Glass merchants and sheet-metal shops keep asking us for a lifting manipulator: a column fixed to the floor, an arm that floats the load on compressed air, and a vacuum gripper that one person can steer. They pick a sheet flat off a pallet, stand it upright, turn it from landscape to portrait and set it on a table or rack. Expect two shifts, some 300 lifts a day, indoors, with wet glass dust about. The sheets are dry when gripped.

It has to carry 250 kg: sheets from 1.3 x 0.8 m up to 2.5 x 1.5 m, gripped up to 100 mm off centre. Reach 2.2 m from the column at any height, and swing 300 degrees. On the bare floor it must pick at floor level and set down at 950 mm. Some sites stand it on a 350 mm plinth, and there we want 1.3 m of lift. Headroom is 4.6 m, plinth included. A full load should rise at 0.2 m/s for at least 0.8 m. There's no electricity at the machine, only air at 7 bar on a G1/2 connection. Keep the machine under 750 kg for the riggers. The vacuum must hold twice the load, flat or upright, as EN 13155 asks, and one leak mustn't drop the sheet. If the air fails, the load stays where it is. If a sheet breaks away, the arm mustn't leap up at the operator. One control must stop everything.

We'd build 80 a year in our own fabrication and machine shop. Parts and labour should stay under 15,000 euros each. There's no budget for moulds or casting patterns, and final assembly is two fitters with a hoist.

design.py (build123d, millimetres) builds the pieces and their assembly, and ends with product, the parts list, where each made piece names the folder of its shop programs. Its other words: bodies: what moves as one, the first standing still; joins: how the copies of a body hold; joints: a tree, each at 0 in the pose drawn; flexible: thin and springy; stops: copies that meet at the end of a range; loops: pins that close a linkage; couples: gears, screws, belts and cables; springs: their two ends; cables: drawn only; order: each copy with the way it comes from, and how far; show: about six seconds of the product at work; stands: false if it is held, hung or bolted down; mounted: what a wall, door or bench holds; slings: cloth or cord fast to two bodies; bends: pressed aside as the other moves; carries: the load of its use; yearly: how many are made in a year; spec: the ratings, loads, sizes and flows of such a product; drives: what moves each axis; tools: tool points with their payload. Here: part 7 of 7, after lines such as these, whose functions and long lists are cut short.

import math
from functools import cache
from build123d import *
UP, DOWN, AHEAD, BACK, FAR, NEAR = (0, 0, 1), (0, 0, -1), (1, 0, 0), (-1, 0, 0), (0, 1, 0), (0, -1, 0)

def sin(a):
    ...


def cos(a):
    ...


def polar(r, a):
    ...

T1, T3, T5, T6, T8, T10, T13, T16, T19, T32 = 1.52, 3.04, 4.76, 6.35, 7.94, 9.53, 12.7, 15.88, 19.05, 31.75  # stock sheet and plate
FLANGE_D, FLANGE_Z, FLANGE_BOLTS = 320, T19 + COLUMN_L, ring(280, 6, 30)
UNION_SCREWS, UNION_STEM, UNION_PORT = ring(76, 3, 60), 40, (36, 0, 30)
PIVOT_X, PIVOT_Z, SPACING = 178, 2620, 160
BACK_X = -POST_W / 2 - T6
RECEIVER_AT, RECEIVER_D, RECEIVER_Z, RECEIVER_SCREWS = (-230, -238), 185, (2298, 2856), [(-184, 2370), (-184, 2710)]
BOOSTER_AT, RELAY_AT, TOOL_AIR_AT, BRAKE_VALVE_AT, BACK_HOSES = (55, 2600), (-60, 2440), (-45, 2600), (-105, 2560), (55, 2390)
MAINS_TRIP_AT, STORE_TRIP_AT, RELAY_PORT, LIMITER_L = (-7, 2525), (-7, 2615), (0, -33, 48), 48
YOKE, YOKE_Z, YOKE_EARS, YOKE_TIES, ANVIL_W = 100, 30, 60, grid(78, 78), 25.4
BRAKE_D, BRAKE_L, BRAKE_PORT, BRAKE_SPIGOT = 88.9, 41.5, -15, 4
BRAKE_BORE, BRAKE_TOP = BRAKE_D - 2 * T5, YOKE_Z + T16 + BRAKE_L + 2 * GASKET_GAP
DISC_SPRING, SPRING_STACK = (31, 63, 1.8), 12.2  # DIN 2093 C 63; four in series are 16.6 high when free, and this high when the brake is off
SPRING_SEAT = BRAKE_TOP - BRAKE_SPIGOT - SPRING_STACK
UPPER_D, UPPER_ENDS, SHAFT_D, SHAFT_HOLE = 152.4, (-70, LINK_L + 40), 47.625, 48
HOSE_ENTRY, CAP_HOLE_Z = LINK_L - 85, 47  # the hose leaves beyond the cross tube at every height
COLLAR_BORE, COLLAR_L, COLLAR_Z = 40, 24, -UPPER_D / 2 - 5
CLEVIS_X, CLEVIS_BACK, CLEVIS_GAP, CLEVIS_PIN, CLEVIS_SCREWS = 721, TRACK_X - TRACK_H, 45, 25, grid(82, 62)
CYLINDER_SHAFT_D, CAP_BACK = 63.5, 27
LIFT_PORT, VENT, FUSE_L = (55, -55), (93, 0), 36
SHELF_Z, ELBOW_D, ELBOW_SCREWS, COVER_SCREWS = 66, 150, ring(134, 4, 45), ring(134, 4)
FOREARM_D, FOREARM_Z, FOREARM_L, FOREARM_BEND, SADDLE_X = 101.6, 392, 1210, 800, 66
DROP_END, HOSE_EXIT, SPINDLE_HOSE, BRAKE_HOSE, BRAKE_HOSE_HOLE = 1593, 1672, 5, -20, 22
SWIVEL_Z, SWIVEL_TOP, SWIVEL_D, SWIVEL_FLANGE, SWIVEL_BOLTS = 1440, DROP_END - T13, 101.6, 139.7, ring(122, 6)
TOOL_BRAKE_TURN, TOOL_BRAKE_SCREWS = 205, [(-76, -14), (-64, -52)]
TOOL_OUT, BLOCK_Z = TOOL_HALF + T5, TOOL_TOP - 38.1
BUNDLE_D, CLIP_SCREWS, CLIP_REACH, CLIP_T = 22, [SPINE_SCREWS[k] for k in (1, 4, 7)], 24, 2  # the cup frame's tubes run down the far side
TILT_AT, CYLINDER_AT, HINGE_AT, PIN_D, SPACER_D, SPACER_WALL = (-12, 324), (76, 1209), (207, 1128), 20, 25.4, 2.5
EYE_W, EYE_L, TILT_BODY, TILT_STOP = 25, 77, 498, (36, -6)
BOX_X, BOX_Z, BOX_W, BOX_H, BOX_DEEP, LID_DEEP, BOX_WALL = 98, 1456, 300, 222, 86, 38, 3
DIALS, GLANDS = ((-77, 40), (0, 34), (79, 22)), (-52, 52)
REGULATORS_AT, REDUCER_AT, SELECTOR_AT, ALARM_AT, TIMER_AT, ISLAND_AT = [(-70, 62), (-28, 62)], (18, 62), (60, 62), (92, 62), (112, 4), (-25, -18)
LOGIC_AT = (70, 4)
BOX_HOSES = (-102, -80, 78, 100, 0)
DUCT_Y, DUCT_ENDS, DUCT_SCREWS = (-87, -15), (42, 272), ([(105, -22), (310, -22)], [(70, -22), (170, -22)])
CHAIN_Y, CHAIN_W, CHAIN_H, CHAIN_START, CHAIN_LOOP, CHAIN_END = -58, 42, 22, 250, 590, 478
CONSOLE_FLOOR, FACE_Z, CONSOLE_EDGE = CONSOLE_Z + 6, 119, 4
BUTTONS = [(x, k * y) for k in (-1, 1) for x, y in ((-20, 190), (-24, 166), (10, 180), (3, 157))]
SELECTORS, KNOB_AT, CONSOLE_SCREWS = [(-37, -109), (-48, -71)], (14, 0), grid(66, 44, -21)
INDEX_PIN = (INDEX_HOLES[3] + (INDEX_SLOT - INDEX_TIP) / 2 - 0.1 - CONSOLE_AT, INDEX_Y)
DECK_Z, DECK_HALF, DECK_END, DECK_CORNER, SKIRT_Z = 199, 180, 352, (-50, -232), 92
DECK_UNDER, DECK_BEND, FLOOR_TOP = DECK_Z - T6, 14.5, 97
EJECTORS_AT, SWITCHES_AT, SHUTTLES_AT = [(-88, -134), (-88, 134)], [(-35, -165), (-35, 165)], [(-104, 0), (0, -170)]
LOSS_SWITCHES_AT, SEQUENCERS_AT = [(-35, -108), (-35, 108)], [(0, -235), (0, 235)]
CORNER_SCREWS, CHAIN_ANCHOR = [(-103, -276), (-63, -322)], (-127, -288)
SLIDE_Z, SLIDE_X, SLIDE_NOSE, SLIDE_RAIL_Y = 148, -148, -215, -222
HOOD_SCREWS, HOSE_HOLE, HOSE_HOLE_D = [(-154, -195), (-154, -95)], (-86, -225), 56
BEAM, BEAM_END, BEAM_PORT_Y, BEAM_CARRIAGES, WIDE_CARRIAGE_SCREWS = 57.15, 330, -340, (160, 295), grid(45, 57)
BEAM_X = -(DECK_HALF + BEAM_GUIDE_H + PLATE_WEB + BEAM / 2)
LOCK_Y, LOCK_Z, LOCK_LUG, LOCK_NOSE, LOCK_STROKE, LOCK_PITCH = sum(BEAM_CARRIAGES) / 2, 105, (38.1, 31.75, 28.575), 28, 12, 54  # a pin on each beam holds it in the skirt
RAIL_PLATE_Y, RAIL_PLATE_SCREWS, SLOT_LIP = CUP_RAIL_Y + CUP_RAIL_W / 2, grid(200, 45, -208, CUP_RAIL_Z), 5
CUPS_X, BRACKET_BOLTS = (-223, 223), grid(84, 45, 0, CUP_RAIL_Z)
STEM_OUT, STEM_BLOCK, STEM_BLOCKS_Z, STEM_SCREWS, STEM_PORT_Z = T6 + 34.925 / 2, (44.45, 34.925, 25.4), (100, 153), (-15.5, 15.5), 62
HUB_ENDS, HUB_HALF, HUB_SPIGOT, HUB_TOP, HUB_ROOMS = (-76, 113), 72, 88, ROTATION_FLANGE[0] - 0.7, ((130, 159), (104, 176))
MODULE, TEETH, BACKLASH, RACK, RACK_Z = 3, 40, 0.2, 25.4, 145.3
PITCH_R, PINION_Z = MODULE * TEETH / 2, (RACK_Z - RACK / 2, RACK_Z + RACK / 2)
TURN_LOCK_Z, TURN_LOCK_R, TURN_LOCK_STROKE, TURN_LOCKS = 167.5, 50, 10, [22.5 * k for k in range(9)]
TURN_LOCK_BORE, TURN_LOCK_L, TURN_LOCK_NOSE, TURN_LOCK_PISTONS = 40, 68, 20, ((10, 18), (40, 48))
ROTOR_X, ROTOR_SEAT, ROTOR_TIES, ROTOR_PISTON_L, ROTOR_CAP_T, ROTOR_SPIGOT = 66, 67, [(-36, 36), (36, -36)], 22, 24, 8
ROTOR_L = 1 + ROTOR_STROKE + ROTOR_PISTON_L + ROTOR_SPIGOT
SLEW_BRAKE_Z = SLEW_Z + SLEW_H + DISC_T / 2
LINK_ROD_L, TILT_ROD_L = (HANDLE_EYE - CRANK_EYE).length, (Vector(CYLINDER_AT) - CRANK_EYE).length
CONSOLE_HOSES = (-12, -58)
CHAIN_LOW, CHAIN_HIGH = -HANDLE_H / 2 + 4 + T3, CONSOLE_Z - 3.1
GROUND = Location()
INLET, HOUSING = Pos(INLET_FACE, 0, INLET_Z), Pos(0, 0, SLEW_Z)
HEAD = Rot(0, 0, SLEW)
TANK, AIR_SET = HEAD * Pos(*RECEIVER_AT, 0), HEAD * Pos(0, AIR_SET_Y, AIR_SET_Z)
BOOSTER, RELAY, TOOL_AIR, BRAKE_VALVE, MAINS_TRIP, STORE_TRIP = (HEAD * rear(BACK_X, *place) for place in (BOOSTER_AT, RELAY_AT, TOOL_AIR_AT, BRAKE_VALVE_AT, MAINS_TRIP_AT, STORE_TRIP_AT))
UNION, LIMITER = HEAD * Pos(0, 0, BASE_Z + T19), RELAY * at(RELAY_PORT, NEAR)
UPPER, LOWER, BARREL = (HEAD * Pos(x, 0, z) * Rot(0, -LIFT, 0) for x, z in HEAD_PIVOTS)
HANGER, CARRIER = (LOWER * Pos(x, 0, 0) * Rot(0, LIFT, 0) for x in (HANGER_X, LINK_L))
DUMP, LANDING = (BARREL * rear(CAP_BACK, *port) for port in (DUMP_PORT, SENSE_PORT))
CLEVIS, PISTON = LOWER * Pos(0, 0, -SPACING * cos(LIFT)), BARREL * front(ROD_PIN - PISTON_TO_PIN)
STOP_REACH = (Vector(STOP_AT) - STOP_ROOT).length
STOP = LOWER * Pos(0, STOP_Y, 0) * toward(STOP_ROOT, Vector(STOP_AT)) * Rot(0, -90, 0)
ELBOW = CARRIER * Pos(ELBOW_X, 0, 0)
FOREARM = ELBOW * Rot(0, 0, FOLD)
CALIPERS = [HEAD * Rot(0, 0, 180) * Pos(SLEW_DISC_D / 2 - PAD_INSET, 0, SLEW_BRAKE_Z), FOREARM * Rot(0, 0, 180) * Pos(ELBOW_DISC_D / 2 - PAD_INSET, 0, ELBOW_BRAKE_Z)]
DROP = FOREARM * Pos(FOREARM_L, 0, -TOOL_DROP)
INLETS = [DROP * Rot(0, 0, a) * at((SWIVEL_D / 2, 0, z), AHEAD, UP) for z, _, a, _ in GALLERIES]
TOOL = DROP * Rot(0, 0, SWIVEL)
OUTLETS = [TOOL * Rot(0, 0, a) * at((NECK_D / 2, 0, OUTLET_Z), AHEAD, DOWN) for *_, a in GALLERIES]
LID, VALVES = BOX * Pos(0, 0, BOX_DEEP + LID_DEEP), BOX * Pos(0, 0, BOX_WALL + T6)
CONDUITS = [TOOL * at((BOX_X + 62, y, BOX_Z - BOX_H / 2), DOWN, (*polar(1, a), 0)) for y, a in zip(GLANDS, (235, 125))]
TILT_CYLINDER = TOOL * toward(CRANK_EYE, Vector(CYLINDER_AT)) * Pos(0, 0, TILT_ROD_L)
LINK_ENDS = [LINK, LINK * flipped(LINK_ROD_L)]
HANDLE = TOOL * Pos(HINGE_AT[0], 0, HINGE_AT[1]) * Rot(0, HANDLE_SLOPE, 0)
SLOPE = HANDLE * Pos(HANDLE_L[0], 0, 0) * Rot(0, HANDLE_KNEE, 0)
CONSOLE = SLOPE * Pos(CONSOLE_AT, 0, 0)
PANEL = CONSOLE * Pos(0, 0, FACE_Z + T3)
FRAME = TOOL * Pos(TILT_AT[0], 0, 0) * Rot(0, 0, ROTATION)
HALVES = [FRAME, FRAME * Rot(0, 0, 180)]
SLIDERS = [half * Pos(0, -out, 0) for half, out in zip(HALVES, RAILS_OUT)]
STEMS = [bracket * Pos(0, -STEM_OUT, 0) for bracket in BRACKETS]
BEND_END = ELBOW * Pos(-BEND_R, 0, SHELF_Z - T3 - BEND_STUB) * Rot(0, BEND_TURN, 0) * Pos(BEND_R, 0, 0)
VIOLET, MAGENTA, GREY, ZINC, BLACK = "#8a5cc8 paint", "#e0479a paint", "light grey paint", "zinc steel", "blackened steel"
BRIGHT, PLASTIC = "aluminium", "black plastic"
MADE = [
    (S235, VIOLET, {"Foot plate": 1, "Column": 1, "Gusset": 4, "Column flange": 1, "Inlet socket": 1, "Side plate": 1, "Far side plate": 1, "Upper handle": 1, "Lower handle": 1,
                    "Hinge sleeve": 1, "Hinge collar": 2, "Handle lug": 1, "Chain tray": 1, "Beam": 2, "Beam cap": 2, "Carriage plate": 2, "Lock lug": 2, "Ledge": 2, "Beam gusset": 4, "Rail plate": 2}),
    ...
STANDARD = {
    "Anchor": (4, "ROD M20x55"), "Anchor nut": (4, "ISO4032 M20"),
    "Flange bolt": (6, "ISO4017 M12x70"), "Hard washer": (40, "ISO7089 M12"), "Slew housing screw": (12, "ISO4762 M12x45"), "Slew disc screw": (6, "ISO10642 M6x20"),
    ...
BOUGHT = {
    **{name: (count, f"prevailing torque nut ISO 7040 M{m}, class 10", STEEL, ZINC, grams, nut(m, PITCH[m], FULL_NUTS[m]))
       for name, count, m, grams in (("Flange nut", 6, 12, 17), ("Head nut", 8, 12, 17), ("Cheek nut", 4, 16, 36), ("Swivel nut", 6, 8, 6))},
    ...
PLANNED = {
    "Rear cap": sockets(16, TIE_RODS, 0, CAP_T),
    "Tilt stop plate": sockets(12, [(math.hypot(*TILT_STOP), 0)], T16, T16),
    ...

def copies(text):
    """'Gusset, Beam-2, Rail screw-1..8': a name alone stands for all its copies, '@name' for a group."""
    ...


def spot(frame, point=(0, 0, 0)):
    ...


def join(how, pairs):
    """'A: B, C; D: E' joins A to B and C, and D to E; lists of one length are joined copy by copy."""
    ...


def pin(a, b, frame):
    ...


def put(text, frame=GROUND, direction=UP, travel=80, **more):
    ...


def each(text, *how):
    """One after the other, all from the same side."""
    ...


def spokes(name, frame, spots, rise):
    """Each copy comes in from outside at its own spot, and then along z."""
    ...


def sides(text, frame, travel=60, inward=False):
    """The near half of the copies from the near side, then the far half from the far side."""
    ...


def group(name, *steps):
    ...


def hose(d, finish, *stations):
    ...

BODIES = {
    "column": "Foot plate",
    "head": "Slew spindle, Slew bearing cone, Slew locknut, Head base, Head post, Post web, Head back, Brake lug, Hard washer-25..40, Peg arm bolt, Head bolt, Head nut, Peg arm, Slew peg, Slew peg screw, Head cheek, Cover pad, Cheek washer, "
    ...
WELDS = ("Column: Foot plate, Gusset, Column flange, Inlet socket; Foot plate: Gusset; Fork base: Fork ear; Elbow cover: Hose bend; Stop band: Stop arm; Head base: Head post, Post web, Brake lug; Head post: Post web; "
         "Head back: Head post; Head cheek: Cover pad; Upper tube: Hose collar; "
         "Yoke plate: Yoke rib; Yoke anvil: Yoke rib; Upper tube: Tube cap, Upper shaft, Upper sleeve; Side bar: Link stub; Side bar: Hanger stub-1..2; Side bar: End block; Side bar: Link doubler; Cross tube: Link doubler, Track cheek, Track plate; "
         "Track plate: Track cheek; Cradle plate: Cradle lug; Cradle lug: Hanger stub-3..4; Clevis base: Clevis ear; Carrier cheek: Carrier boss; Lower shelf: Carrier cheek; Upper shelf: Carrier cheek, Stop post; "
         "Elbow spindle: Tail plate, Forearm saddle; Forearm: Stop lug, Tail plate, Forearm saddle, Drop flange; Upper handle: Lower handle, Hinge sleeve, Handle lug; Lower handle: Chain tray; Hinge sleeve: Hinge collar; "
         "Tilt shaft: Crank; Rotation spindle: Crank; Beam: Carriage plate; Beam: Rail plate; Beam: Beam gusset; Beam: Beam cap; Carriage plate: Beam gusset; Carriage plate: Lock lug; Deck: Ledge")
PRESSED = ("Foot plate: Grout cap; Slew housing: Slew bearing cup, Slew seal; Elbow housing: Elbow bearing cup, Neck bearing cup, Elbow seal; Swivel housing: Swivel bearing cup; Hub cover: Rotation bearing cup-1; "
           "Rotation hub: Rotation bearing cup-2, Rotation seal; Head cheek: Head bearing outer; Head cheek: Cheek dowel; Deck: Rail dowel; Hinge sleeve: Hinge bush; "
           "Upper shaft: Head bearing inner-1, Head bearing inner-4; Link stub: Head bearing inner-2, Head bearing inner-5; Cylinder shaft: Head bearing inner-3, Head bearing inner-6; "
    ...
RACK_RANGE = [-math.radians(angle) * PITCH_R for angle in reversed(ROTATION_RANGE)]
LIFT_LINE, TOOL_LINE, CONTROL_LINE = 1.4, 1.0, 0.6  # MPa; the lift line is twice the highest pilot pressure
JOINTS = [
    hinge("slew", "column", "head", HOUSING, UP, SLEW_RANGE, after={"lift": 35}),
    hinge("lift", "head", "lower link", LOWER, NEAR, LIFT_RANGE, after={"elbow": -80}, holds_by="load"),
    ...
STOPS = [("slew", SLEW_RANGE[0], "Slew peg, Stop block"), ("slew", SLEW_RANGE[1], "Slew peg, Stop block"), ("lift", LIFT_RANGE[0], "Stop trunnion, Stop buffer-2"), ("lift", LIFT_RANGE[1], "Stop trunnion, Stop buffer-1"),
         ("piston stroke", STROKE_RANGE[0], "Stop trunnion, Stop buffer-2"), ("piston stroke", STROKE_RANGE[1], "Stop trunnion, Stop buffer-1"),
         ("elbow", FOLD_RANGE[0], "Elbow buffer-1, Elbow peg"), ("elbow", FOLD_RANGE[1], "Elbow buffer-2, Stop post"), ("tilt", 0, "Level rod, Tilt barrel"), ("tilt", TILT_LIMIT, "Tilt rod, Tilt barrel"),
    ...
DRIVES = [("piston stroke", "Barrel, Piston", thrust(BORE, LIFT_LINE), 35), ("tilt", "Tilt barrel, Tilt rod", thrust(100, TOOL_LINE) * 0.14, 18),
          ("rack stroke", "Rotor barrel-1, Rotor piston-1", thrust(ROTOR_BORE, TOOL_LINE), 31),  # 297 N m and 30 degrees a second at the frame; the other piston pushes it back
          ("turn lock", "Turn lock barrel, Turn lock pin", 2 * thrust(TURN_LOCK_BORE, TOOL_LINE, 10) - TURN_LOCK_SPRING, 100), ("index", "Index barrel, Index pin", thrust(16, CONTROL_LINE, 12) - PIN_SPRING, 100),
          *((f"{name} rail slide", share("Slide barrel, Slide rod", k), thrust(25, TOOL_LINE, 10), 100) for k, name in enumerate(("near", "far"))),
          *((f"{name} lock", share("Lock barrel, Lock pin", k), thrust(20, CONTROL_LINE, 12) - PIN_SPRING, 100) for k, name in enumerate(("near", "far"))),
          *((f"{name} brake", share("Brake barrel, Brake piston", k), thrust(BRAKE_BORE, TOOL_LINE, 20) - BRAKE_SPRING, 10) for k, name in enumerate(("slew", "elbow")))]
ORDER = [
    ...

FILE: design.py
    *group("tool", put("@cup frame"), put("@tilt cylinder"), put("@link rod", TOOL, NEAR), put("Crank pin", TOOL, NEAR), each("End disc-5, Disc screw-5", TOOL, FAR), put("@far side plate", TOOL, FAR),
           put("Spine", TOOL, BACK, 120), put("@swivel", TOOL, NEAR, 160), put("Pin spacer", TOOL, AHEAD, 160),
           group("bumper", put("Bumper plate"), put("Bumper", TOOL, AHEAD), put("Bumper nut", TOOL, BACK)), each("Front cover, @bumper", TOOL, AHEAD), put("@handle", TOOL, AHEAD, 120),
           put("Cross pin", TOOL, FAR, 160), put("Handle pin", TOOL, NEAR), each("End disc-6, Disc screw-6", TOOL, FAR), put("@side plate", TOOL, NEAR),
           each("End disc-1..2, Disc screw-1..2", TOOL, NEAR), each("End disc-3, Disc screw-3, Hinge disc, Hinge washer, Hinge bolt", TOOL, FAR), sides("Block side screw, Front cover screw, Bumper screw", TOOL),
           put("Spine screw-1..15, Spine screw-31..33", TOOL, NEAR), each("Spine screw-16..30, Hose clip, Clip screw", TOOL, FAR),
           sides("Low pane, High pane, Hatch, Side lug", TOOL), sides("Pane screw, Hatch screw, Lug screw", TOOL), each("Block top screw-1..2, Hose hood, Hood screw"), each("Upper duct, Duct screw-1..2", HANDLE)),
    *put("@tool", GROUND, AHEAD, 800), *spokes("Swivel bolt", DROP, SWIVEL_BOLTS, -51), *spokes("Swivel nut", DROP, SWIVEL_BOLTS, 17), *put("Pilot elbow-4", INLETS[4]),
    *put("Box bracket", TOOL, AHEAD, 120), *put("Block top screw-3..4"), *each("@valve box, @valves", TOOL, AHEAD, 120), *put("Box screw", TOOL, BACK), *each("@lid, Lid screw", TOOL, AHEAD),
]

HOSE, BLUE, GREEN = "black rubber", "#3f78b8 plastic", "#7fae9a plastic"
BOX_UNDER, CHAIN_R = BOX_Z - BOX_H / 2, (CHAIN_HIGH - CHAIN_LOW - CHAIN_H) / 2
CHAIN_RUNS = (CHAIN_LOW + CHAIN_H / 2, CHAIN_HIGH - CHAIN_H / 2)
TRUNK = HEAD * Pos(-150, -75, 2700)  # the mouth of its sleeve
LOCK_TEE, SLIDE_PORTS = (-58, -272, 128), (SLIDE_NOSE + 20, SLIDE_NOSE + 410)
BUNDLE_X, BUNDLE_Y, BUNDLE_Z = CLIP_SCREWS[0][0] + CLIP_REACH, TOOL_OUT + CLIP_T + BUNDLE_D / 2, DECK_Z + 13
TILTING = TOOL * Pos(TILT_AT[0], 0, 0)
EJECTOR_TOP, ROTOR_PORT = FLOOR_TOP + 45, ROTOR_SEAT + ROTOR_L + ROTOR_CAP_T + 16


def forearm_line(d, y, inside, ending):
    """Up the elbow spindle, along the forearm, out above the swivel and down past its flange; y beside the middle, and so far toward the inside of the bends."""
    r = FOREARM_BEND - inside
    return hose(d, HOSE, ("carrier", FOREARM, (1 + inside, y, SHELF_Z - T3), UP), ("forearm", FOREARM, (SPINDLE_HOSE + inside, y, FOREARM_Z - FOREARM_D / 2), UP), ("forearm", FOREARM, (80, y, FOREARM_Z + 8 - inside), AHEAD),
                *(("forearm", FOREARM, (FOREARM_L - FOREARM_BEND + r * sin(a), y, FOREARM_Z - FOREARM_BEND + r * cos(a)), (cos(a), 0, -sin(a))) for a in (0, 30, 60, 85)),
                ("forearm", DROP, (15 - inside, y, HOSE_EXIT + 75), DOWN), ("forearm", DROP, (-FOREARM_D / 2, y, HOSE_EXIT + inside), (-1, 0, -0.35)),
                ("forearm", DROP, (-86 - inside, y - 16, 1604), DOWN), ("forearm", *ending))


def head_line(d, *stations):
    return hose(d, HOSE, *(("head", *station) for station in stations))


def through_back(y, z):
    """The station in the back plate's grommet."""
    return ("head", HEAD, (BACK_X, BACK_HOSES[0] + y, BACK_HOSES[1] + z), AHEAD)

def branch(d, colour, *stations):
    """A tube inside the cup frame."""
    return hose(d, colour, *(("cup frame", FRAME, *station) for station in stations))


def from_hood(k, d, colour, *onward):
    """One of the ten tubes that leave the hood, swing round and go down through the deck, k across."""
    (x, y), wall, high = HOSE_HOLE, -136, 222 + k / 3
    r = (x + 0.8 * k - wall) / 2
    return branch(d, colour, ((-120 - k / 3, -150, BUNDLE_Z), NEAR), ((wall, y - 8, high), NEAR), ((wall + r, y - 12 - r, high), (1, 0, -0.1)), ((wall + 2 * r, y - 2, DECK_Z - 3), (0, 0.7, -1)), *onward)


def round_rotor(k, y):
    """Along the floor, round the near rotor cap, and up to a port of the far rail's cylinder."""
    return [((-45, -296 - k, 122), (1, -0.7, 0)), ((20, -321 - k, 126), AHEAD), ((104, -321 - k, 126), AHEAD), ((124 + k, -298, 122), FAR), ((122 + k, y - 55, 106), FAR), ((-SLIDE_X, y, SLIDE_Z - 13.5), UP)]


def in_series(switches, out, z):
    """From the top of the far switch, past the hub, to the near one."""
    (x, y), top = switches[1], FLOOR_TOP + 34
    return branch(4, BLUE, ((x + out, y - 10, top), UP), ((-68, 88, z), (-1, -1, 0)), ((-81, 55, z), NEAR), ((-81, -55, z), NEAR), ((-68, -88, z), (1, -1, 0)), ((x + out, 10 - y, top), DOWN))


def rail_lines(k):
    """Both vacuum circuits and the lock pin's air go out through the frame's open corner, along a small drag chain to the rail, and on: its own circuit to the beam and one cup, the other to the second cup, the air to the pin."""
    half, slider, rail, back, s = HALVES[k], SLIDERS[k], ("near rail", "far rail")[k], RAIL_PLATE_Y + 26, 2 * k - 1
    (x, y), start, tee = EJECTORS_AT[k], (CHAIN_ANCHOR[0] - 3, CHAIN_ANCHOR[1] + 6, 155), (-186, back, 104)
    along = [((-75, -215, 106), BACK), ((-118, -160, 106), FAR), ((-118, 170, 106), FAR), ((-60, 290, 106), (1, 0.8, 0)), ((30, 329, 106), AHEAD), ((108, 326, 106), (1, -0.5, 0))] if k else []
    across = ([((-124, -10, 115), FAR), ((-124, 170, 115), FAR), ((-60, 290, 115), (1, 0.8, 0)), ((20, 328, 115), AHEAD), ((108, 326, 114), (1, -1, 0))] if k
              else [((-124, 10, 128), NEAR), ((-124, -180, 128), NEAR), ((-124, -245, 120), NEAR)])
    return [
        hose(8, GREEN, ("cup frame", FRAME, (x - 10, y + 50 * s, FLOOR_TOP + 25), (0, s, 0)), *([("cup frame", half, (-20, -326, 124), BACK), ("cup frame", half, (-104, -324, 124), (-1, 0.5, 0))] if k else [("cup frame", half, (-112, -245, 116), (-0.4, -1, 0))]),
             ("cup frame", half, start, UP)),
        hose(8, GREEN, *(("cup frame", FRAME, *station) for station in (((x - 10, 50 * s - y, FLOOR_TOP + 31), (0, s, 0)), *across)), ("cup frame", half, start, UP)),  # from the other rail's ejector
        hose(4, BLUE, *(("cup frame", FRAME, *station) for station in ((LOCK_TEE, FAR if k else (-1, -0.6, -0.4)), *along)), ("cup frame", half, start, UP)),
        hose(18, PLASTIC, ("cup frame", half, start, UP), ("cup frame", half, (*CHAIN_ANCHOR, DECK_UNDER - 1), (0.25, -0.4, 1)), ("cup frame", half, (-92, -340, 217), (1, -0.7, -0.1)), (rail, slider, (-14, back, 160), DOWN),
             (rail, slider, (-70, back, 104), BACK), (rail, slider, tee, BACK)),  # a drag chain
        hose(10, HOSE, (rail, slider, tee, (-0.2, 0, -1)), (rail, slider, (BEAM_X + 32, BEAM_PORT_Y - 6, 64), BACK), (rail, slider, (BEAM_X, BEAM_PORT_Y, SLIDE_Z - BEAM / 2 - 22), UP)),
        *(hose(10, HOSE, (rail, slider, tee, DOWN), (rail, slider, (cup_x - 10 if cup_x > 0 else -150, back - 8, 68), AHEAD), (rail, stem, (135, 35, 62), (0.5, -1, 0)), (rail, stem, (108, -26, 60), (-1, 0, 0)),
               (rail, stem, (36, 0, STEM_PORT_Z), BACK)) for cup_x, stem in zip(CUPS_X, STEMS[2 * k:])),
        hose(4, BLUE, (rail, slider, tee, BACK), (rail, slider, (BEAM_X + 14, back + 70, 112), FAR), (rail, slider, (BEAM_X + 14, 100, 116), FAR), (rail, slider, (BEAM_X + 14, LOCK_Y - 13, LOCK_Z), FAR)),
        *(branch(4, BLUE, ((x + 20, sy, FLOOR_TOP + 18), AHEAD), ((sx - 13, sy, FLOOR_TOP + 18), AHEAD)) for sx, sy in (SWITCHES_AT[k], LOSS_SWITCHES_AT[k])),
        branch(4, BLUE, ((x - 16, y - 50 * s, FLOOR_TOP + 16), (0, -s, 0)), ((SHUTTLES_AT[0][0], 12 * s, FLOOR_TOP + 16), (0, -s, 0))),
    ]


# Air is the only supply: no motor, encoder or board. Tubes are polyamide, rated for 2 MPa.
# Mains, 0.7 MPa, 2000 l/min: ball valve and filter on the column -> slew spindle -> rotary union -> shut-off valve and regulator -> booster.
# Store, 1.6 MPa: booster -> check valve -> receiver -> relay valve and tool regulator.
# Lift line, up to 1.4 MPa: relay valve -> flow limiter -> blocking valve -> flow fuse -> lift cylinder. The limiter lets a full load sink at 0.28 m/s, so that only a burst hose shuts the fuse.
# Tool line, 1 MPa: tool regulator -> brake valve, and trunk -> first swivel gallery -> valve island -> tilt, rotation and rail cylinders.
# Control line, 0.6 MPa: control regulator -> console buttons and selectors, the box's logic valves, locking pins, tool brake, ejectors and switches.
# Balance pilot, back through the third gallery to the relay valve: one pilot regulator sets the empty tool; the other, at 0.7 MPa, feeds the console's knob for the load. Both take the tool line.
# The selector valve picks the knob when "load held" arrives: vacuum switches 1 and 2 in series, open beyond -60 kPa. Its reset, from the release buttons or the trip, overrides "load held".
# Stop, back through the second gallery: brake selector -> trip (the logic block's memory) -> motion buttons, and mains trip -> the brake valve's pilot. Whichever of the three vents it, the brake valve drops:
# springs, helped by what air there is, apply the slew and elbow brakes, and the blocking valve shuts the lift. The tool's caliper closes by its spring, and check valves and pins hold tilt, rotation and rails.
# Air failure: the mains trip (pressure valve 1) stops the machine under 0.45 MPa. The store trip (pressure valve 2), in the blocking valve's pilot, shuts the lift under 1.35 MPa, while the store still carries the load.
# Lost load: vacuum switches 3 and 4 in series, open short of -25 kPa, AND the selector valve at "loaded" set the trip. It stops the machine, resets the selector valve and sounds the whistle; through the pulse valve and
# the fourth gallery it opens the dump valve for 0.2 s, which lets the cylinder down to 0.6 MPa at the least. The release buttons reset it. One leaking circuit only sounds the whistle: the other still holds the load.
# Release: two buttons -> empty setting, and a hanging load sinks until it is set down. Only then does the cylinder fall under 0.74 MPa, and the landing valve pass the blocking valve's pilot air back through
# the fifth gallery. That AND the two buttons -> timer, 1.5 s -> ejectors off, blow-off valves open.
# Tilt: the island's sandwich regulator gives the rod side 0.25 MPa, so that a full load, metered out, leaves the cap side under 1.1 MPa. The bypass gives it the tool line only while the cap side is under 0.15 MPa.
# Vacuum, -80 kPa, in two circuits: ejector -> check valve -> two cups that stand diagonally opposite, one on each rail, and through an orifice one beam (2 litres). A shuttle valve shows the weaker one on the gauge.
# Either rotation line first draws the turn lock's pin, through the other shuttle valve; its sequence valve (pressure valve 3 or 4) lets the air on to the rack only at 0.85 MPa, when the pin is out.
CABLES = [
    hose(12, HOSE, ("column", INLET, (-34, 0, 0), BACK), ("column", GROUND, (0, 0, FLANGE_Z), UP), ("column", UNION, (0, 0, -UNION_STEM), UP)),
    head_line(12, (UNION, UNION_PORT, AHEAD), (HEAD, (215, -125, 2285), (1, -0.6, 0.3)), (HEAD, (292, -200, 2430), UP), (HEAD, (196, -215, 2565), (-1, 0, 0.3)), (AIR_SET, (74, 0, 0), BACK)),
    hose(12, HOSE, ("head", AIR_SET, (-56, 0, 0), BACK), ("head", HEAD, (-96, -214, 2625), UP), ("head", HEAD, (-68, -204, 2720), (0.2, 0, 1)), ("head", HEAD, (-40, -200, 2835), UP),
         ("head", HEAD, (-95, -110, 2900), (-0.6, 1, 0)), ("head", BOOSTER, (-30, 107.5, 50), NEAR)),
    hose(12, HOSE, ("head", BOOSTER, (0, 107.5, 75), FAR), ("head", HEAD, (-160, -90, 2862), (0.35, -1, 0.4)), ("head", TANK, (116, 40, 2884), (0.35, -1, 0)), ("head", TANK, (124, 0, 2838), DOWN)),
    hose(12, HOSE, ("head", TANK, (*polar(22, 50), RECEIVER_Z[1] + 36), (*polar(1, 50), 0)), ("head", HEAD, (-205, -105, 2840), (-0.3, 0.6, -1)), ("head", HEAD, (-225, -70, 2620), DOWN), ("head", RELAY, (-10, 33, 55), NEAR)),
    hose(12, HOSE, ("head", HEAD, (-225, -70, 2620), (0, 0.3, -1)), ("head", HEAD, (-185, -45, 2530), AHEAD), ("head", TOOL_AIR, (0, -25, 38), FAR)),
    hose(12, HOSE, ("head", LIMITER, (0, 0, LIMITER_L), UP), ("head", HEAD, (-175, -16, 2310), (-0.4, 1, 0)), ("head", HEAD, (-178, 46, 2366), (0.5, 0.4, 1)), through_back(0, 4), ("head", HEAD, (10, 55, 2394), AHEAD),
         ("lift cylinder", BARREL, (CAP_BACK - FUSE_L - 42, *LIFT_PORT), AHEAD)),
    hose(6, HOSE, ("head", TOOL_AIR, (25, 12, 50), AHEAD), ("head", HEAD, (-186, -102, 2588), (-0.2, -0.2, -1)), ("head", BRAKE_VALVE, (0, 0, 40), DOWN)),
    # The blocking valve's pilot, through the store trip and on to the landing valve; what the two trips sense; the dump and the landing signal
    head_line(6, (BRAKE_VALVE, (-15, -10, 18), BACK), (HEAD, (-123, -32, 2552), (0, 1, 0.1)), (STORE_TRIP, (0, -15, 18), FAR)),
    hose(6, HOSE, ("head", STORE_TRIP, (0, -11, 30), UP), ("head", HEAD, (-168, -7, 2580), DOWN), ("head", HEAD, (-162, -7, 2430), DOWN), ("head", HEAD, (-142, 34, 2378), (0.5, 1, -0.1)),
         through_back(0, -7), ("head", HEAD, (50, 14, 2390), AHEAD), ("lift cylinder", BARREL, (CAP_BACK - FUSE_L - 26, LIFT_PORT[0] - 17, LIFT_PORT[1]), FAR)),
    hose(4, HOSE, ("lift cylinder", BARREL, (CAP_BACK - FUSE_L - 14, LIFT_PORT[0] - 17, LIFT_PORT[1] - 4), NEAR), ("lift cylinder", LANDING, (-12, 0, 42), AHEAD)),
    head_line(4, (BOOSTER, (30, -107.5, 20), NEAR), (HEAD, (-125, 9, 2476), NEAR), (MAINS_TRIP, (0, -15, 20), FAR)),
    head_line(4, (HEAD, (-225, -70, 2620), UP), (HEAD, (-185, -34, 2672), (1, 0.7, 0)), (STORE_TRIP, (0, 15, 22), NEAR)),
    hose(6, HOSE, ("head", TRUNK, (9, 4, 0), DOWN), ("head", HEAD, (-178, -17, 2632), (-0.1, 0.2, -1)), ("head", HEAD, (-176, -14, 2440), DOWN), ("head", HEAD, (-146, 26, 2390), (0.7, 1, -0.2)), through_back(-9, -3),
         ("head", HEAD, (40, -10, 2362), (1, -0.5, -0.1)), ("head", HEAD, (120, -50, 2338), AHEAD), ("lift cylinder", DUMP, (0, -25, 28), FAR)),
    hose(6, HOSE, ("head", TRUNK, (-9, 4, 0), DOWN), ("head", HEAD, (-190, -12, 2636), (-0.1, 0.2, -1)), ("head", HEAD, (-186, -4, 2440), DOWN), ("head", HEAD, (-152, 52, 2378), (0.7, 1, 0)), through_back(8, -4),
         ("head", HEAD, (30, 40, 2362), (1, -0.4, -0.1)), ("head", HEAD, (108, 0, 2348), AHEAD), ("lift cylinder", LANDING, (0, -12, 30), FAR)),
    *(hose(6, HOSE, ("head", BRAKE_VALVE, (y / 2, -29, 28), NEAR), ("head", HEAD, (-150, -112 + y, 2330), DOWN), ("head", HEAD, (-116, 0, 2290 + y), FAR),
           ("head", HEAD, (-122, 78, z + 30), DOWN) if y > 0 else ("head", HEAD, (-135, 104, 2262), DOWN),
           ("head", CALIPERS[0], (BRAKE_PORT - 16, -YOKE / 2 - 28, z - SLEW_BRAKE_Z), AHEAD)) for y, z in ((10, SLEW_BRAKE_Z + BRAKE_TOP + 8), (-10, SLEW_BRAKE_Z + YOKE_Z + T16 / 2))),
    hose(12, HOSE, ("head", TOOL_AIR, (12, 25, 38), FAR), ("head", TRUNK, (0, 4, 0), UP)),
    hose(6, HOSE, ("head", RELAY, (20, 33, 55), FAR), ("head", TRUNK, (-9, -3, 0), UP)),
    *(hose(6, HOSE, ("head", BRAKE_VALVE, (-6, 29, z), FAR), ("head", TRUNK, (x, y, 0), UP)) for z, x, y in ((26, 3, -8), (34, -4, -8))),
    head_line(6, (TRUNK, (8, -3, 0), DOWN), (HEAD, (-133, -80, 2576), DOWN), (HEAD, (-131, -46, 2530), FAR), (MAINS_TRIP, (11, 7, 24), BACK)),
    head_line(6, (MAINS_TRIP, (11, -7, 16), AHEAD), (HEAD, (-121, -70, 2500), (0, -1, -0.1)), (BRAKE_VALVE, (-5, -29, 16), FAR)),
    hose(26, HOSE, ("head", TRUNK, (0, 0, 0), UP), ("head", HEAD, (-146, -55, 2775), (0.2, 0.3, 1)), ("head", HEAD, (-20, 0, 2872), (1, 0, -0.1)), ("upper link", UPPER, (UPPER_ENDS[0], 0, CAP_HOLE_Z), AHEAD),
         ("upper link", UPPER, (150, 0, CAP_HOLE_Z), AHEAD), ("upper link", UPPER, (HOSE_ENTRY - 125, 0, 45), AHEAD), ("upper link", UPPER, (HOSE_ENTRY, 0, COLLAR_Z), (0.2, 0, -1)),
         ("carrier", CARRIER, (15, 0, -118), AHEAD), ("carrier", BEND_END, (0, 0, 0), UP), ("carrier", ELBOW, (0, 0, SHELF_Z - T3), UP)),
    forearm_line(12, 0, 0, (INLETS[0], (22, 0, 16), BACK)),
    *(forearm_line(6, y, inside, (inlet, (16, 0, 28), BACK)) for inlet, (y, inside) in zip(INLETS[1:], ((-9.2, 0), (-4.5, 8.2), (9.2, 0), (4.5, 8.2)))),
    *(hose(6, HOSE, ("carrier", FOREARM, (-8, k, SHELF_Z - T3), UP), ("forearm", FOREARM, (SPINDLE_HOSE - 8.4, k, FOREARM_Z - FOREARM_D / 2), UP),
           ("forearm", FOREARM, (BRAKE_HOSE, FOREARM_D / 2, FOREARM_Z + k), FAR), ("forearm", CALIPERS[1], (BRAKE_PORT - 16, -YOKE / 2 - 28, z), AHEAD))
      for k, z in ((-3.5, YOKE_Z + T16 / 2), (3.5, BRAKE_TOP + 8))),
    hose(12, HOSE, ("tool", OUTLETS[0], (22, 0, 16), AHEAD), ("tool", TOOL, (72, 84, 1302), (1, 0.6, -0.1)), ("tool", TOOL, (BOX_X + 20, BOX_HOSES[3], BOX_UNDER), UP), ("tool", VALVES, (40, ISLAND_AT[1] - 14, 24), BACK)),
    hose(6, HOSE, ("tool", OUTLETS[1], (16, 0, 28), AHEAD), ("tool", TOOL, (4, -80, 1335), (1, -0.4, -0.4)), ("tool", TOOL, (80, -100, 1312), AHEAD), ("tool", TOOL, (BOX_X + 20, BOX_HOSES[0] - 3.2, BOX_UNDER), UP),
         ("tool", VALVES, (-90, ISLAND_AT[1], 14), AHEAD)),
    hose(6, HOSE, ("tool", OUTLETS[2], (16, 0, 28), AHEAD), ("tool", TOOL, (82, -90, 1322), (1, -0.5, -0.1)), ("tool", TOOL, (BOX_X + 20, BOX_HOSES[0] + 3.2, BOX_UNDER), UP), ("tool", VALVES, (-108, -10, 26), FAR),
         ("tool", VALVES, (-70, 26, 26), AHEAD), ("tool", VALVES, (36, 26, 22), AHEAD), ("tool", VALVES, (SELECTOR_AT[0], SELECTOR_AT[1] - 15, 20), FAR)),
    hose(4, HOSE, ("tool", OUTLETS[3], (16, 0, 28), AHEAD), ("tool", TOOL, (80, 58, 1326), (0.6, 0.6, -0.4)), ("tool", TOOL, (122, 40, 1316), NEAR), ("tool", TOOL, (BOX_X + 20, BOX_HOSES[4] + 3, BOX_UNDER), UP),
         ("tool", VALVES, (40, -68, 12), AHEAD), ("tool", VALVES, (LOGIC_AT[0] + 16, LOGIC_AT[1] - 15, 12), FAR)),
    hose(4, HOSE, ("tool", OUTLETS[4], (16, 0, 28), AHEAD), ("tool", TOOL, (-30, 44, 1336), (1, 0.6, -0.4)), ("tool", TOOL, (20, 44, 1316), AHEAD), ("tool", TOOL, (92, 56, 1308), AHEAD), ("tool", TOOL, (122, 28, 1308), NEAR),
         ("tool", TOOL, (BOX_X + 20, BOX_HOSES[4] - 3, BOX_UNDER), UP), ("tool", VALVES, (26, -58, 12), (1, 0.3, 0)), ("tool", VALVES, (LOGIC_AT[0] - 14, LOGIC_AT[1] - 15, 12), FAR)),
    *(hose(4, BLUE, ("tool", VALVES, (x, y, z), UP), ("tool", LID, (x, 0, -depth), UP)) for (x, _), (y, z, depth) in zip(DIALS, ((0, 48, 26), (0, 48, 26), (-8, 52, 28)))),
    *(hose(16, BLUE, ("tool", VALVES, (x, ISLAND_AT[1] - 25, 38), NEAR), ("tool", place, (0, 0, -12), UP)) for x, place in zip((-52, 32), CONDUITS)),
    hose(24, HOSE, ("tool", CONDUITS[0], (44, 0, 26), AHEAD), ("tool", TOOL, (54, -144, 1236), DOWN), ("tool", TOOL, (112, -124, 1142), (1, 0.4, -0.7)), ("handle", HANDLE, (0, -97, -32), (1, 0.35, -0.15)),
         ("handle", HANDLE, (DUCT_ENDS[0] + 10, -74, -38), (1, 0.35, 0)), ("handle", HANDLE, (200, CHAIN_Y, 0), AHEAD), ("handle", HANDLE, (400, CHAIN_Y, 0), AHEAD), ("handle", SLOPE, (60, CHAIN_Y, -4), AHEAD), ("handle", SLOPE, (CHAIN_START - 4, CHAIN_Y, -6), AHEAD)),
    hose(6, BLUE, ("handle", SLOPE, (CHAIN_START - 4, CHAIN_Y, CHAIN_RUNS[0]), AHEAD), ("handle", SLOPE, (CHAIN_LOOP, CHAIN_Y, CHAIN_RUNS[0]), AHEAD), ("handle", SLOPE, (CHAIN_LOOP + CHAIN_R, CHAIN_Y, CHAIN_RUNS[0] + CHAIN_R), UP),
         ("handle", SLOPE, (CHAIN_LOOP, CHAIN_Y, CHAIN_RUNS[1]), BACK), ("console", SLOPE, (CHAIN_END, CHAIN_Y, CHAIN_RUNS[1]), BACK), ("console", CONSOLE, (*CONSOLE_HOSES, CONSOLE_FLOOR + 2), UP),
         ("console", PANEL, (KNOB_AT[0], KNOB_AT[1] - 15, -26), FAR)),  # a flat bundle of 3 mm tubes, one for each control
    hose(4, BLUE, ("console", PANEL, (*BUTTONS[5], -17), DOWN), ("console", CONSOLE, (-34, 120, CONSOLE_FLOOR + 10), NEAR), ("console", CONSOLE, (INDEX_PIN[0], INDEX_PIN[1] + 10, CONSOLE_FLOOR + 6), NEAR)),
    hose(6, HOSE, ("tool", VALVES, (20, ISLAND_AT[1] - 25, 14), NEAR), ("tool", TOOL, (BOX_X + 20, BOX_HOSES[2] + 3, BOX_UNDER), DOWN), ("tool", TOOL, (150, 88, 1180), DOWN), ("tool", TOOL, (170, 70, 950), DOWN),
         ("tilt cylinder", TILT_CYLINDER, (68, 22, 54 - TILT_BODY), DOWN)),
    hose(6, HOSE, ("tool", VALVES, (0, ISLAND_AT[1] - 25, 14), NEAR), ("tool", TOOL, (BOX_X + 20, BOX_HOSES[2] - 3, BOX_UNDER), DOWN), ("tool", TOOL, (135, 84, 1180), DOWN), ("tool", TOOL, (168, 80, 1020), DOWN),
         ("tool", TOOL, (172, 45, 985), NEAR), ("tilt cylinder", TILT_CYLINDER, (88, 10, -150), UP), ("tilt cylinder", TILT_CYLINDER, (56, 10, -64), BACK)),
    hose(6, HOSE, ("tool", VALVES, (-70, ISLAND_AT[1] - 25, 14), NEAR), ("tool", TOOL, (BOX_X + 20, BOX_HOSES[1], BOX_UNDER), DOWN), ("tool", TOOL, (20, -68, 1325), BACK), ("tool", TOOL * Rot(0, 0, TOOL_BRAKE_TURN), (107, 10, 1302), NEAR)),
    # The cup frame's bundle passes the tilt axis outside the side plate, and lies round the hub in a loop that winds up as the frame turns
    hose(BUNDLE_D, HOSE, ("tool", CONDUITS[1], (44, 0, 26), AHEAD), ("tool", TOOL, (40, 114, 1316), (-1, -0.15, -0.1)), ("tool", TOOL, (-52, 96, 1220), DOWN),
         *(("tool", TOOL, (BUNDLE_X, BUNDLE_Y, z), DOWN) for _, z in CLIP_SCREWS[::-1]), ("tool", TOOL, (-22, 135, 385), (0.3, 0.6, -1)), ("crank", TILTING, (14, 200, 280), (-0.1, 0.1, -1)),
         ("crank", TILTING, (-68, 168, BUNDLE_Z + 1), (-1, -0.7, 0)), ("crank", TILTING, (*polar(160, 170), BUNDLE_Z), (*polar(1, 260), 0)),
         ("cup frame", FRAME, (-150, 0, BUNDLE_Z), (0.15, -1, 0)), ("cup frame", FRAME, (-124, -80, BUNDLE_Z), (0.1, -1, 0)), ("cup frame", FRAME, (-120, -150, BUNDLE_Z), NEAR)),
    # Rails in, blow-off, rails out, gauge, ejectors, load held, rotation one way, locking pins, rotation the other way, load lost
    from_hood(-10, 6, GREEN, ((-101, -208, 170), (-0.5, 0.55, -1)), ((SLIDE_X + 13.5, SLIDE_PORTS[0], SLIDE_Z), BACK)),
    branch(6, GREEN, ((-101, -208, 170), (0, -1, -0.5)), *round_rotor(0, -SLIDE_PORTS[0])),
    from_hood(-20, 4, BLUE, ((-101, -180, 176), FAR), ((-100, -105, EJECTOR_TOP), DOWN)),
    branch(4, BLUE, ((-101, -180, 176), FAR), ((-101, 60, 176), FAR), ((-100, 105, EJECTOR_TOP), DOWN)),
    from_hood(-5, 6, BLUE, ((-110, -160, 166), FAR), ((-110, 150, 166), FAR), ((SLIDE_X + 13.5, SLIDE_PORTS[1], SLIDE_Z), BACK)),
    branch(6, BLUE, ((-93, -208, 176), (0, -1, -0.9)), *round_rotor(7, -SLIDE_PORTS[1])),
    from_hood(-15, 4, BLUE, ((-95, -170, 181), FAR), ((-95, -50, 170), FAR), ((*SHUTTLES_AT[0], FLOOR_TOP + 24), DOWN)),
    from_hood(0, 6, GREEN, ((-87, -190, 172), (0, 1, -0.4)), ((-88, -160, EJECTOR_TOP), DOWN)),
    branch(6, GREEN, ((-87, -190, 172), (0, 1, -0.3)), ((-88, -120, 168), FAR), ((-88, 120, 168), FAR), ((-88, 160, EJECTOR_TOP), DOWN)),
    *(branch(4, GREEN, ((-88, 120, 168), AHEAD), ((x - 9, y, FLOOR_TOP + 34), DOWN)) for x, y in ((SWITCHES_AT[1][0], SWITCHES_AT[1][1] - 10), (LOSS_SWITCHES_AT[1][0], LOSS_SWITCHES_AT[1][1] + 10))),
    in_series(SWITCHES_AT, 9, 160), in_series(LOSS_SWITCHES_AT, -9, 150),
    from_hood(5, 4, BLUE, ((-60, -212, 150), (0.6, -0.1, -1)), ((SWITCHES_AT[0][0], SWITCHES_AT[0][1] - 15, FLOOR_TOP + 26), FAR)),
    from_hood(10, 6, GREEN, ((-52, -226, 150), (0.6, -0.3, -1)), ((SEQUENCERS_AT[0][0] - 11, SEQUENCERS_AT[0][1], FLOOR_TOP + 18), AHEAD)),
    from_hood(15, 4, BLUE, ((-62, -232, 160), (0.1, -0.6, -1)), (LOCK_TEE, (0, -1, -0.4))),
    from_hood(20, 6, GREEN, ((-72, -170, 178), (-0.15, 1, 0)), ((-81, -90, 178), FAR), ((-81, 90, 178), FAR), ((-56, 208, 156), (0.3, 1, -0.6)), ((SEQUENCERS_AT[1][0] - 11, SEQUENCERS_AT[1][1], FLOOR_TOP + 18), AHEAD)),
    from_hood(25, 4, BLUE, ((-56, -175, 170), (0.2, 1, -0.1)), ((LOSS_SWITCHES_AT[0][0] - 9, LOSS_SWITCHES_AT[0][1] - 10, FLOOR_TOP + 34), DOWN)),
    *(branch(6, GREEN, ((x, y + 15 * k, FLOOR_TOP + 20), (0, k, 0)), ((x + 2, 298 * k, RACK_Z - 4), (0.2, k, 0.3)), ((ROTOR_X - 24, k * ROTOR_PORT, RACK_Z), AHEAD)) for k, (x, y) in zip((-1, 1), SEQUENCERS_AT)),
    branch(4, BLUE, ((-52, -226, 150), (1, 0.3, -0.2)), ((-6, -208, 128), (0.4, 0.6, -0.7)), ((SHUTTLES_AT[1][0], SHUTTLES_AT[1][1] - 12, FLOOR_TOP + 16), FAR)),
    branch(4, BLUE, ((-72, -170, 178), (1, 0.3, -0.2)), ((-14, -138, 136), (0.3, 0, -1)), ((SHUTTLES_AT[1][0], SHUTTLES_AT[1][1] + 12, FLOOR_TOP + 16), NEAR)),
    branch(4, BLUE, ((*SHUTTLES_AT[1], FLOOR_TOP + 24), UP), ((0, -HUB_HALF - TURN_LOCK_L, TURN_LOCK_Z), FAR)),
    *rail_lines(0), *rail_lines(1),
]

product = {
    "name": "Column manipulator, 250 kg, with tilting and turning vacuum gripper",
    "yearly": 80,
    "pieces": {
        **{name: {"folder": name.lower().replace(" ", "_"), "material": material, "finish": finish, **({"threads": PLANNED[name]} if name in PLANNED else {})} for material, finish, names in MADE for name in names},
        **{name: {"bought": standard, **({} if "ORING" in standard else {"finish": BLACK if name in ("Pane screw", "Face screw") else ZINC})} for name, (_, standard) in STANDARD.items()},
        **{name: dict(zip(("bought", "material", "finish", "grams", "threads"), row[1:]), **({"flexible": True} if name in ("Guide band", "Rotor band", "Circlip") else {})) for name, row in BOUGHT.items()},
    },
    "bodies": {name: copies(text) for name, text in BODIES.items()},
    "joins": join("weld", WELDS) + join("press", PRESSED) + join("clamp", "Slew housing: Stop band; Rod gaiter: Gaiter clip"),
    "joints": JOINTS,
    "stops": [{"joint": joint, "at": round(where, 2), "between": copies(pair)} for joint, where, pair in STOPS],

    "loops": [pin("upper link", "carrier", CARRIER * Pos(0, 0, SPACING)), pin("near hanger", "lift cylinder", HANGER * Pos(0, 0, -SPACING)), pin("far hanger", "lift cylinder", HANGER * Pos(0, 0, -SPACING)),
              pin("piston", "clevis", CLEVIS * Pos(CLEVIS_X, 0, 0)), pin("trunnion", "lower link", STOP * Pos(STOP_REACH, 0, 0)),
              pin("tilt rod", "crank", TILT_CYLINDER * Pos(0, 0, -TILT_ROD_L)), pin("link rod", "handle", LINK_ENDS[1])],
    "couples": [{"follows": "rotation", "drive": "rack stroke", "ratio": -1 / math.radians(PITCH_R), "between": copies("Pinion, Rack")}],
    "drives": [{"joint": joint, "by": copies(pair), "rated": round(rated), "peak": round(rated), "speed": speed, "brake": joint in ("piston stroke", "tilt", "rack stroke")} for joint, pair, rated, speed in DRIVES],
    "tools": [{"on": "Deck-1", "at": spot(FRAME), "payload_kg": 250}],
    "carries": [{"on": copies("Cup plate"), "newtons": 2450}],
    "slings": [["Rod gaiter-1", "lift cylinder", "piston"]],
    "bends": [["Rod gaiter-1", ear] for ear in copies("Clevis ear, Clevis pin, End disc-4, Disc screw-4")],
    "springs": [{"copy": copy, "from": [f"{name} brake piston", spot(place, (0, 0, SPRING_SEAT))], "to": [on, spot(place, (0, 0, SPRING_SEAT + SPRING_STACK))]}
                for copy, name, on, place in zip(copies("Brake spring"), ("slew", "elbow"), ("head", "forearm"), CALIPERS)],
    "cables": CABLES,
    "order": ORDER,
    "show": [{"move": {"lift": 30, "near lock": LOCK_STROKE, "far lock": LOCK_STROKE}, "seconds": 1.2},
             {"move": {"slew": -25, "elbow": -85, "swivel": 70, "near rail slide": 4 * LOCK_PITCH, "far rail slide": 3 * LOCK_PITCH}, "seconds": 1.5}, {"move": {"near lock": 0, "far lock": 0}, "seconds": 0.2},
             {"move": {"tilt": 90, "turn lock": TURN_LOCK_STROKE}, "seconds": 1.2}, {"move": {"rack stroke": round(RACK_RANGE[0], 2)}, "seconds": 1.4}, {"move": {"turn lock": 0, "lift": 48, "slew": 30}, "seconds": 1.2}],
    "stands": False,
    "mounted": copies("Foot plate, Anchor"),
    "spec": {
        "grams": 580000,
        "mates": [["Inlet socket-1", "G1/2"]],
        "flows": [{"of": "air", "bar": 10 * TOOL_LINE, "in": spot(inlet, (0, 0, -20)), "out": spot(outlet, (0, 0, -12)), "bore": bore} for inlet, outlet, bore in zip(INLETS, OUTLETS, (5, 3, 3, 3, 3))],
    },
}
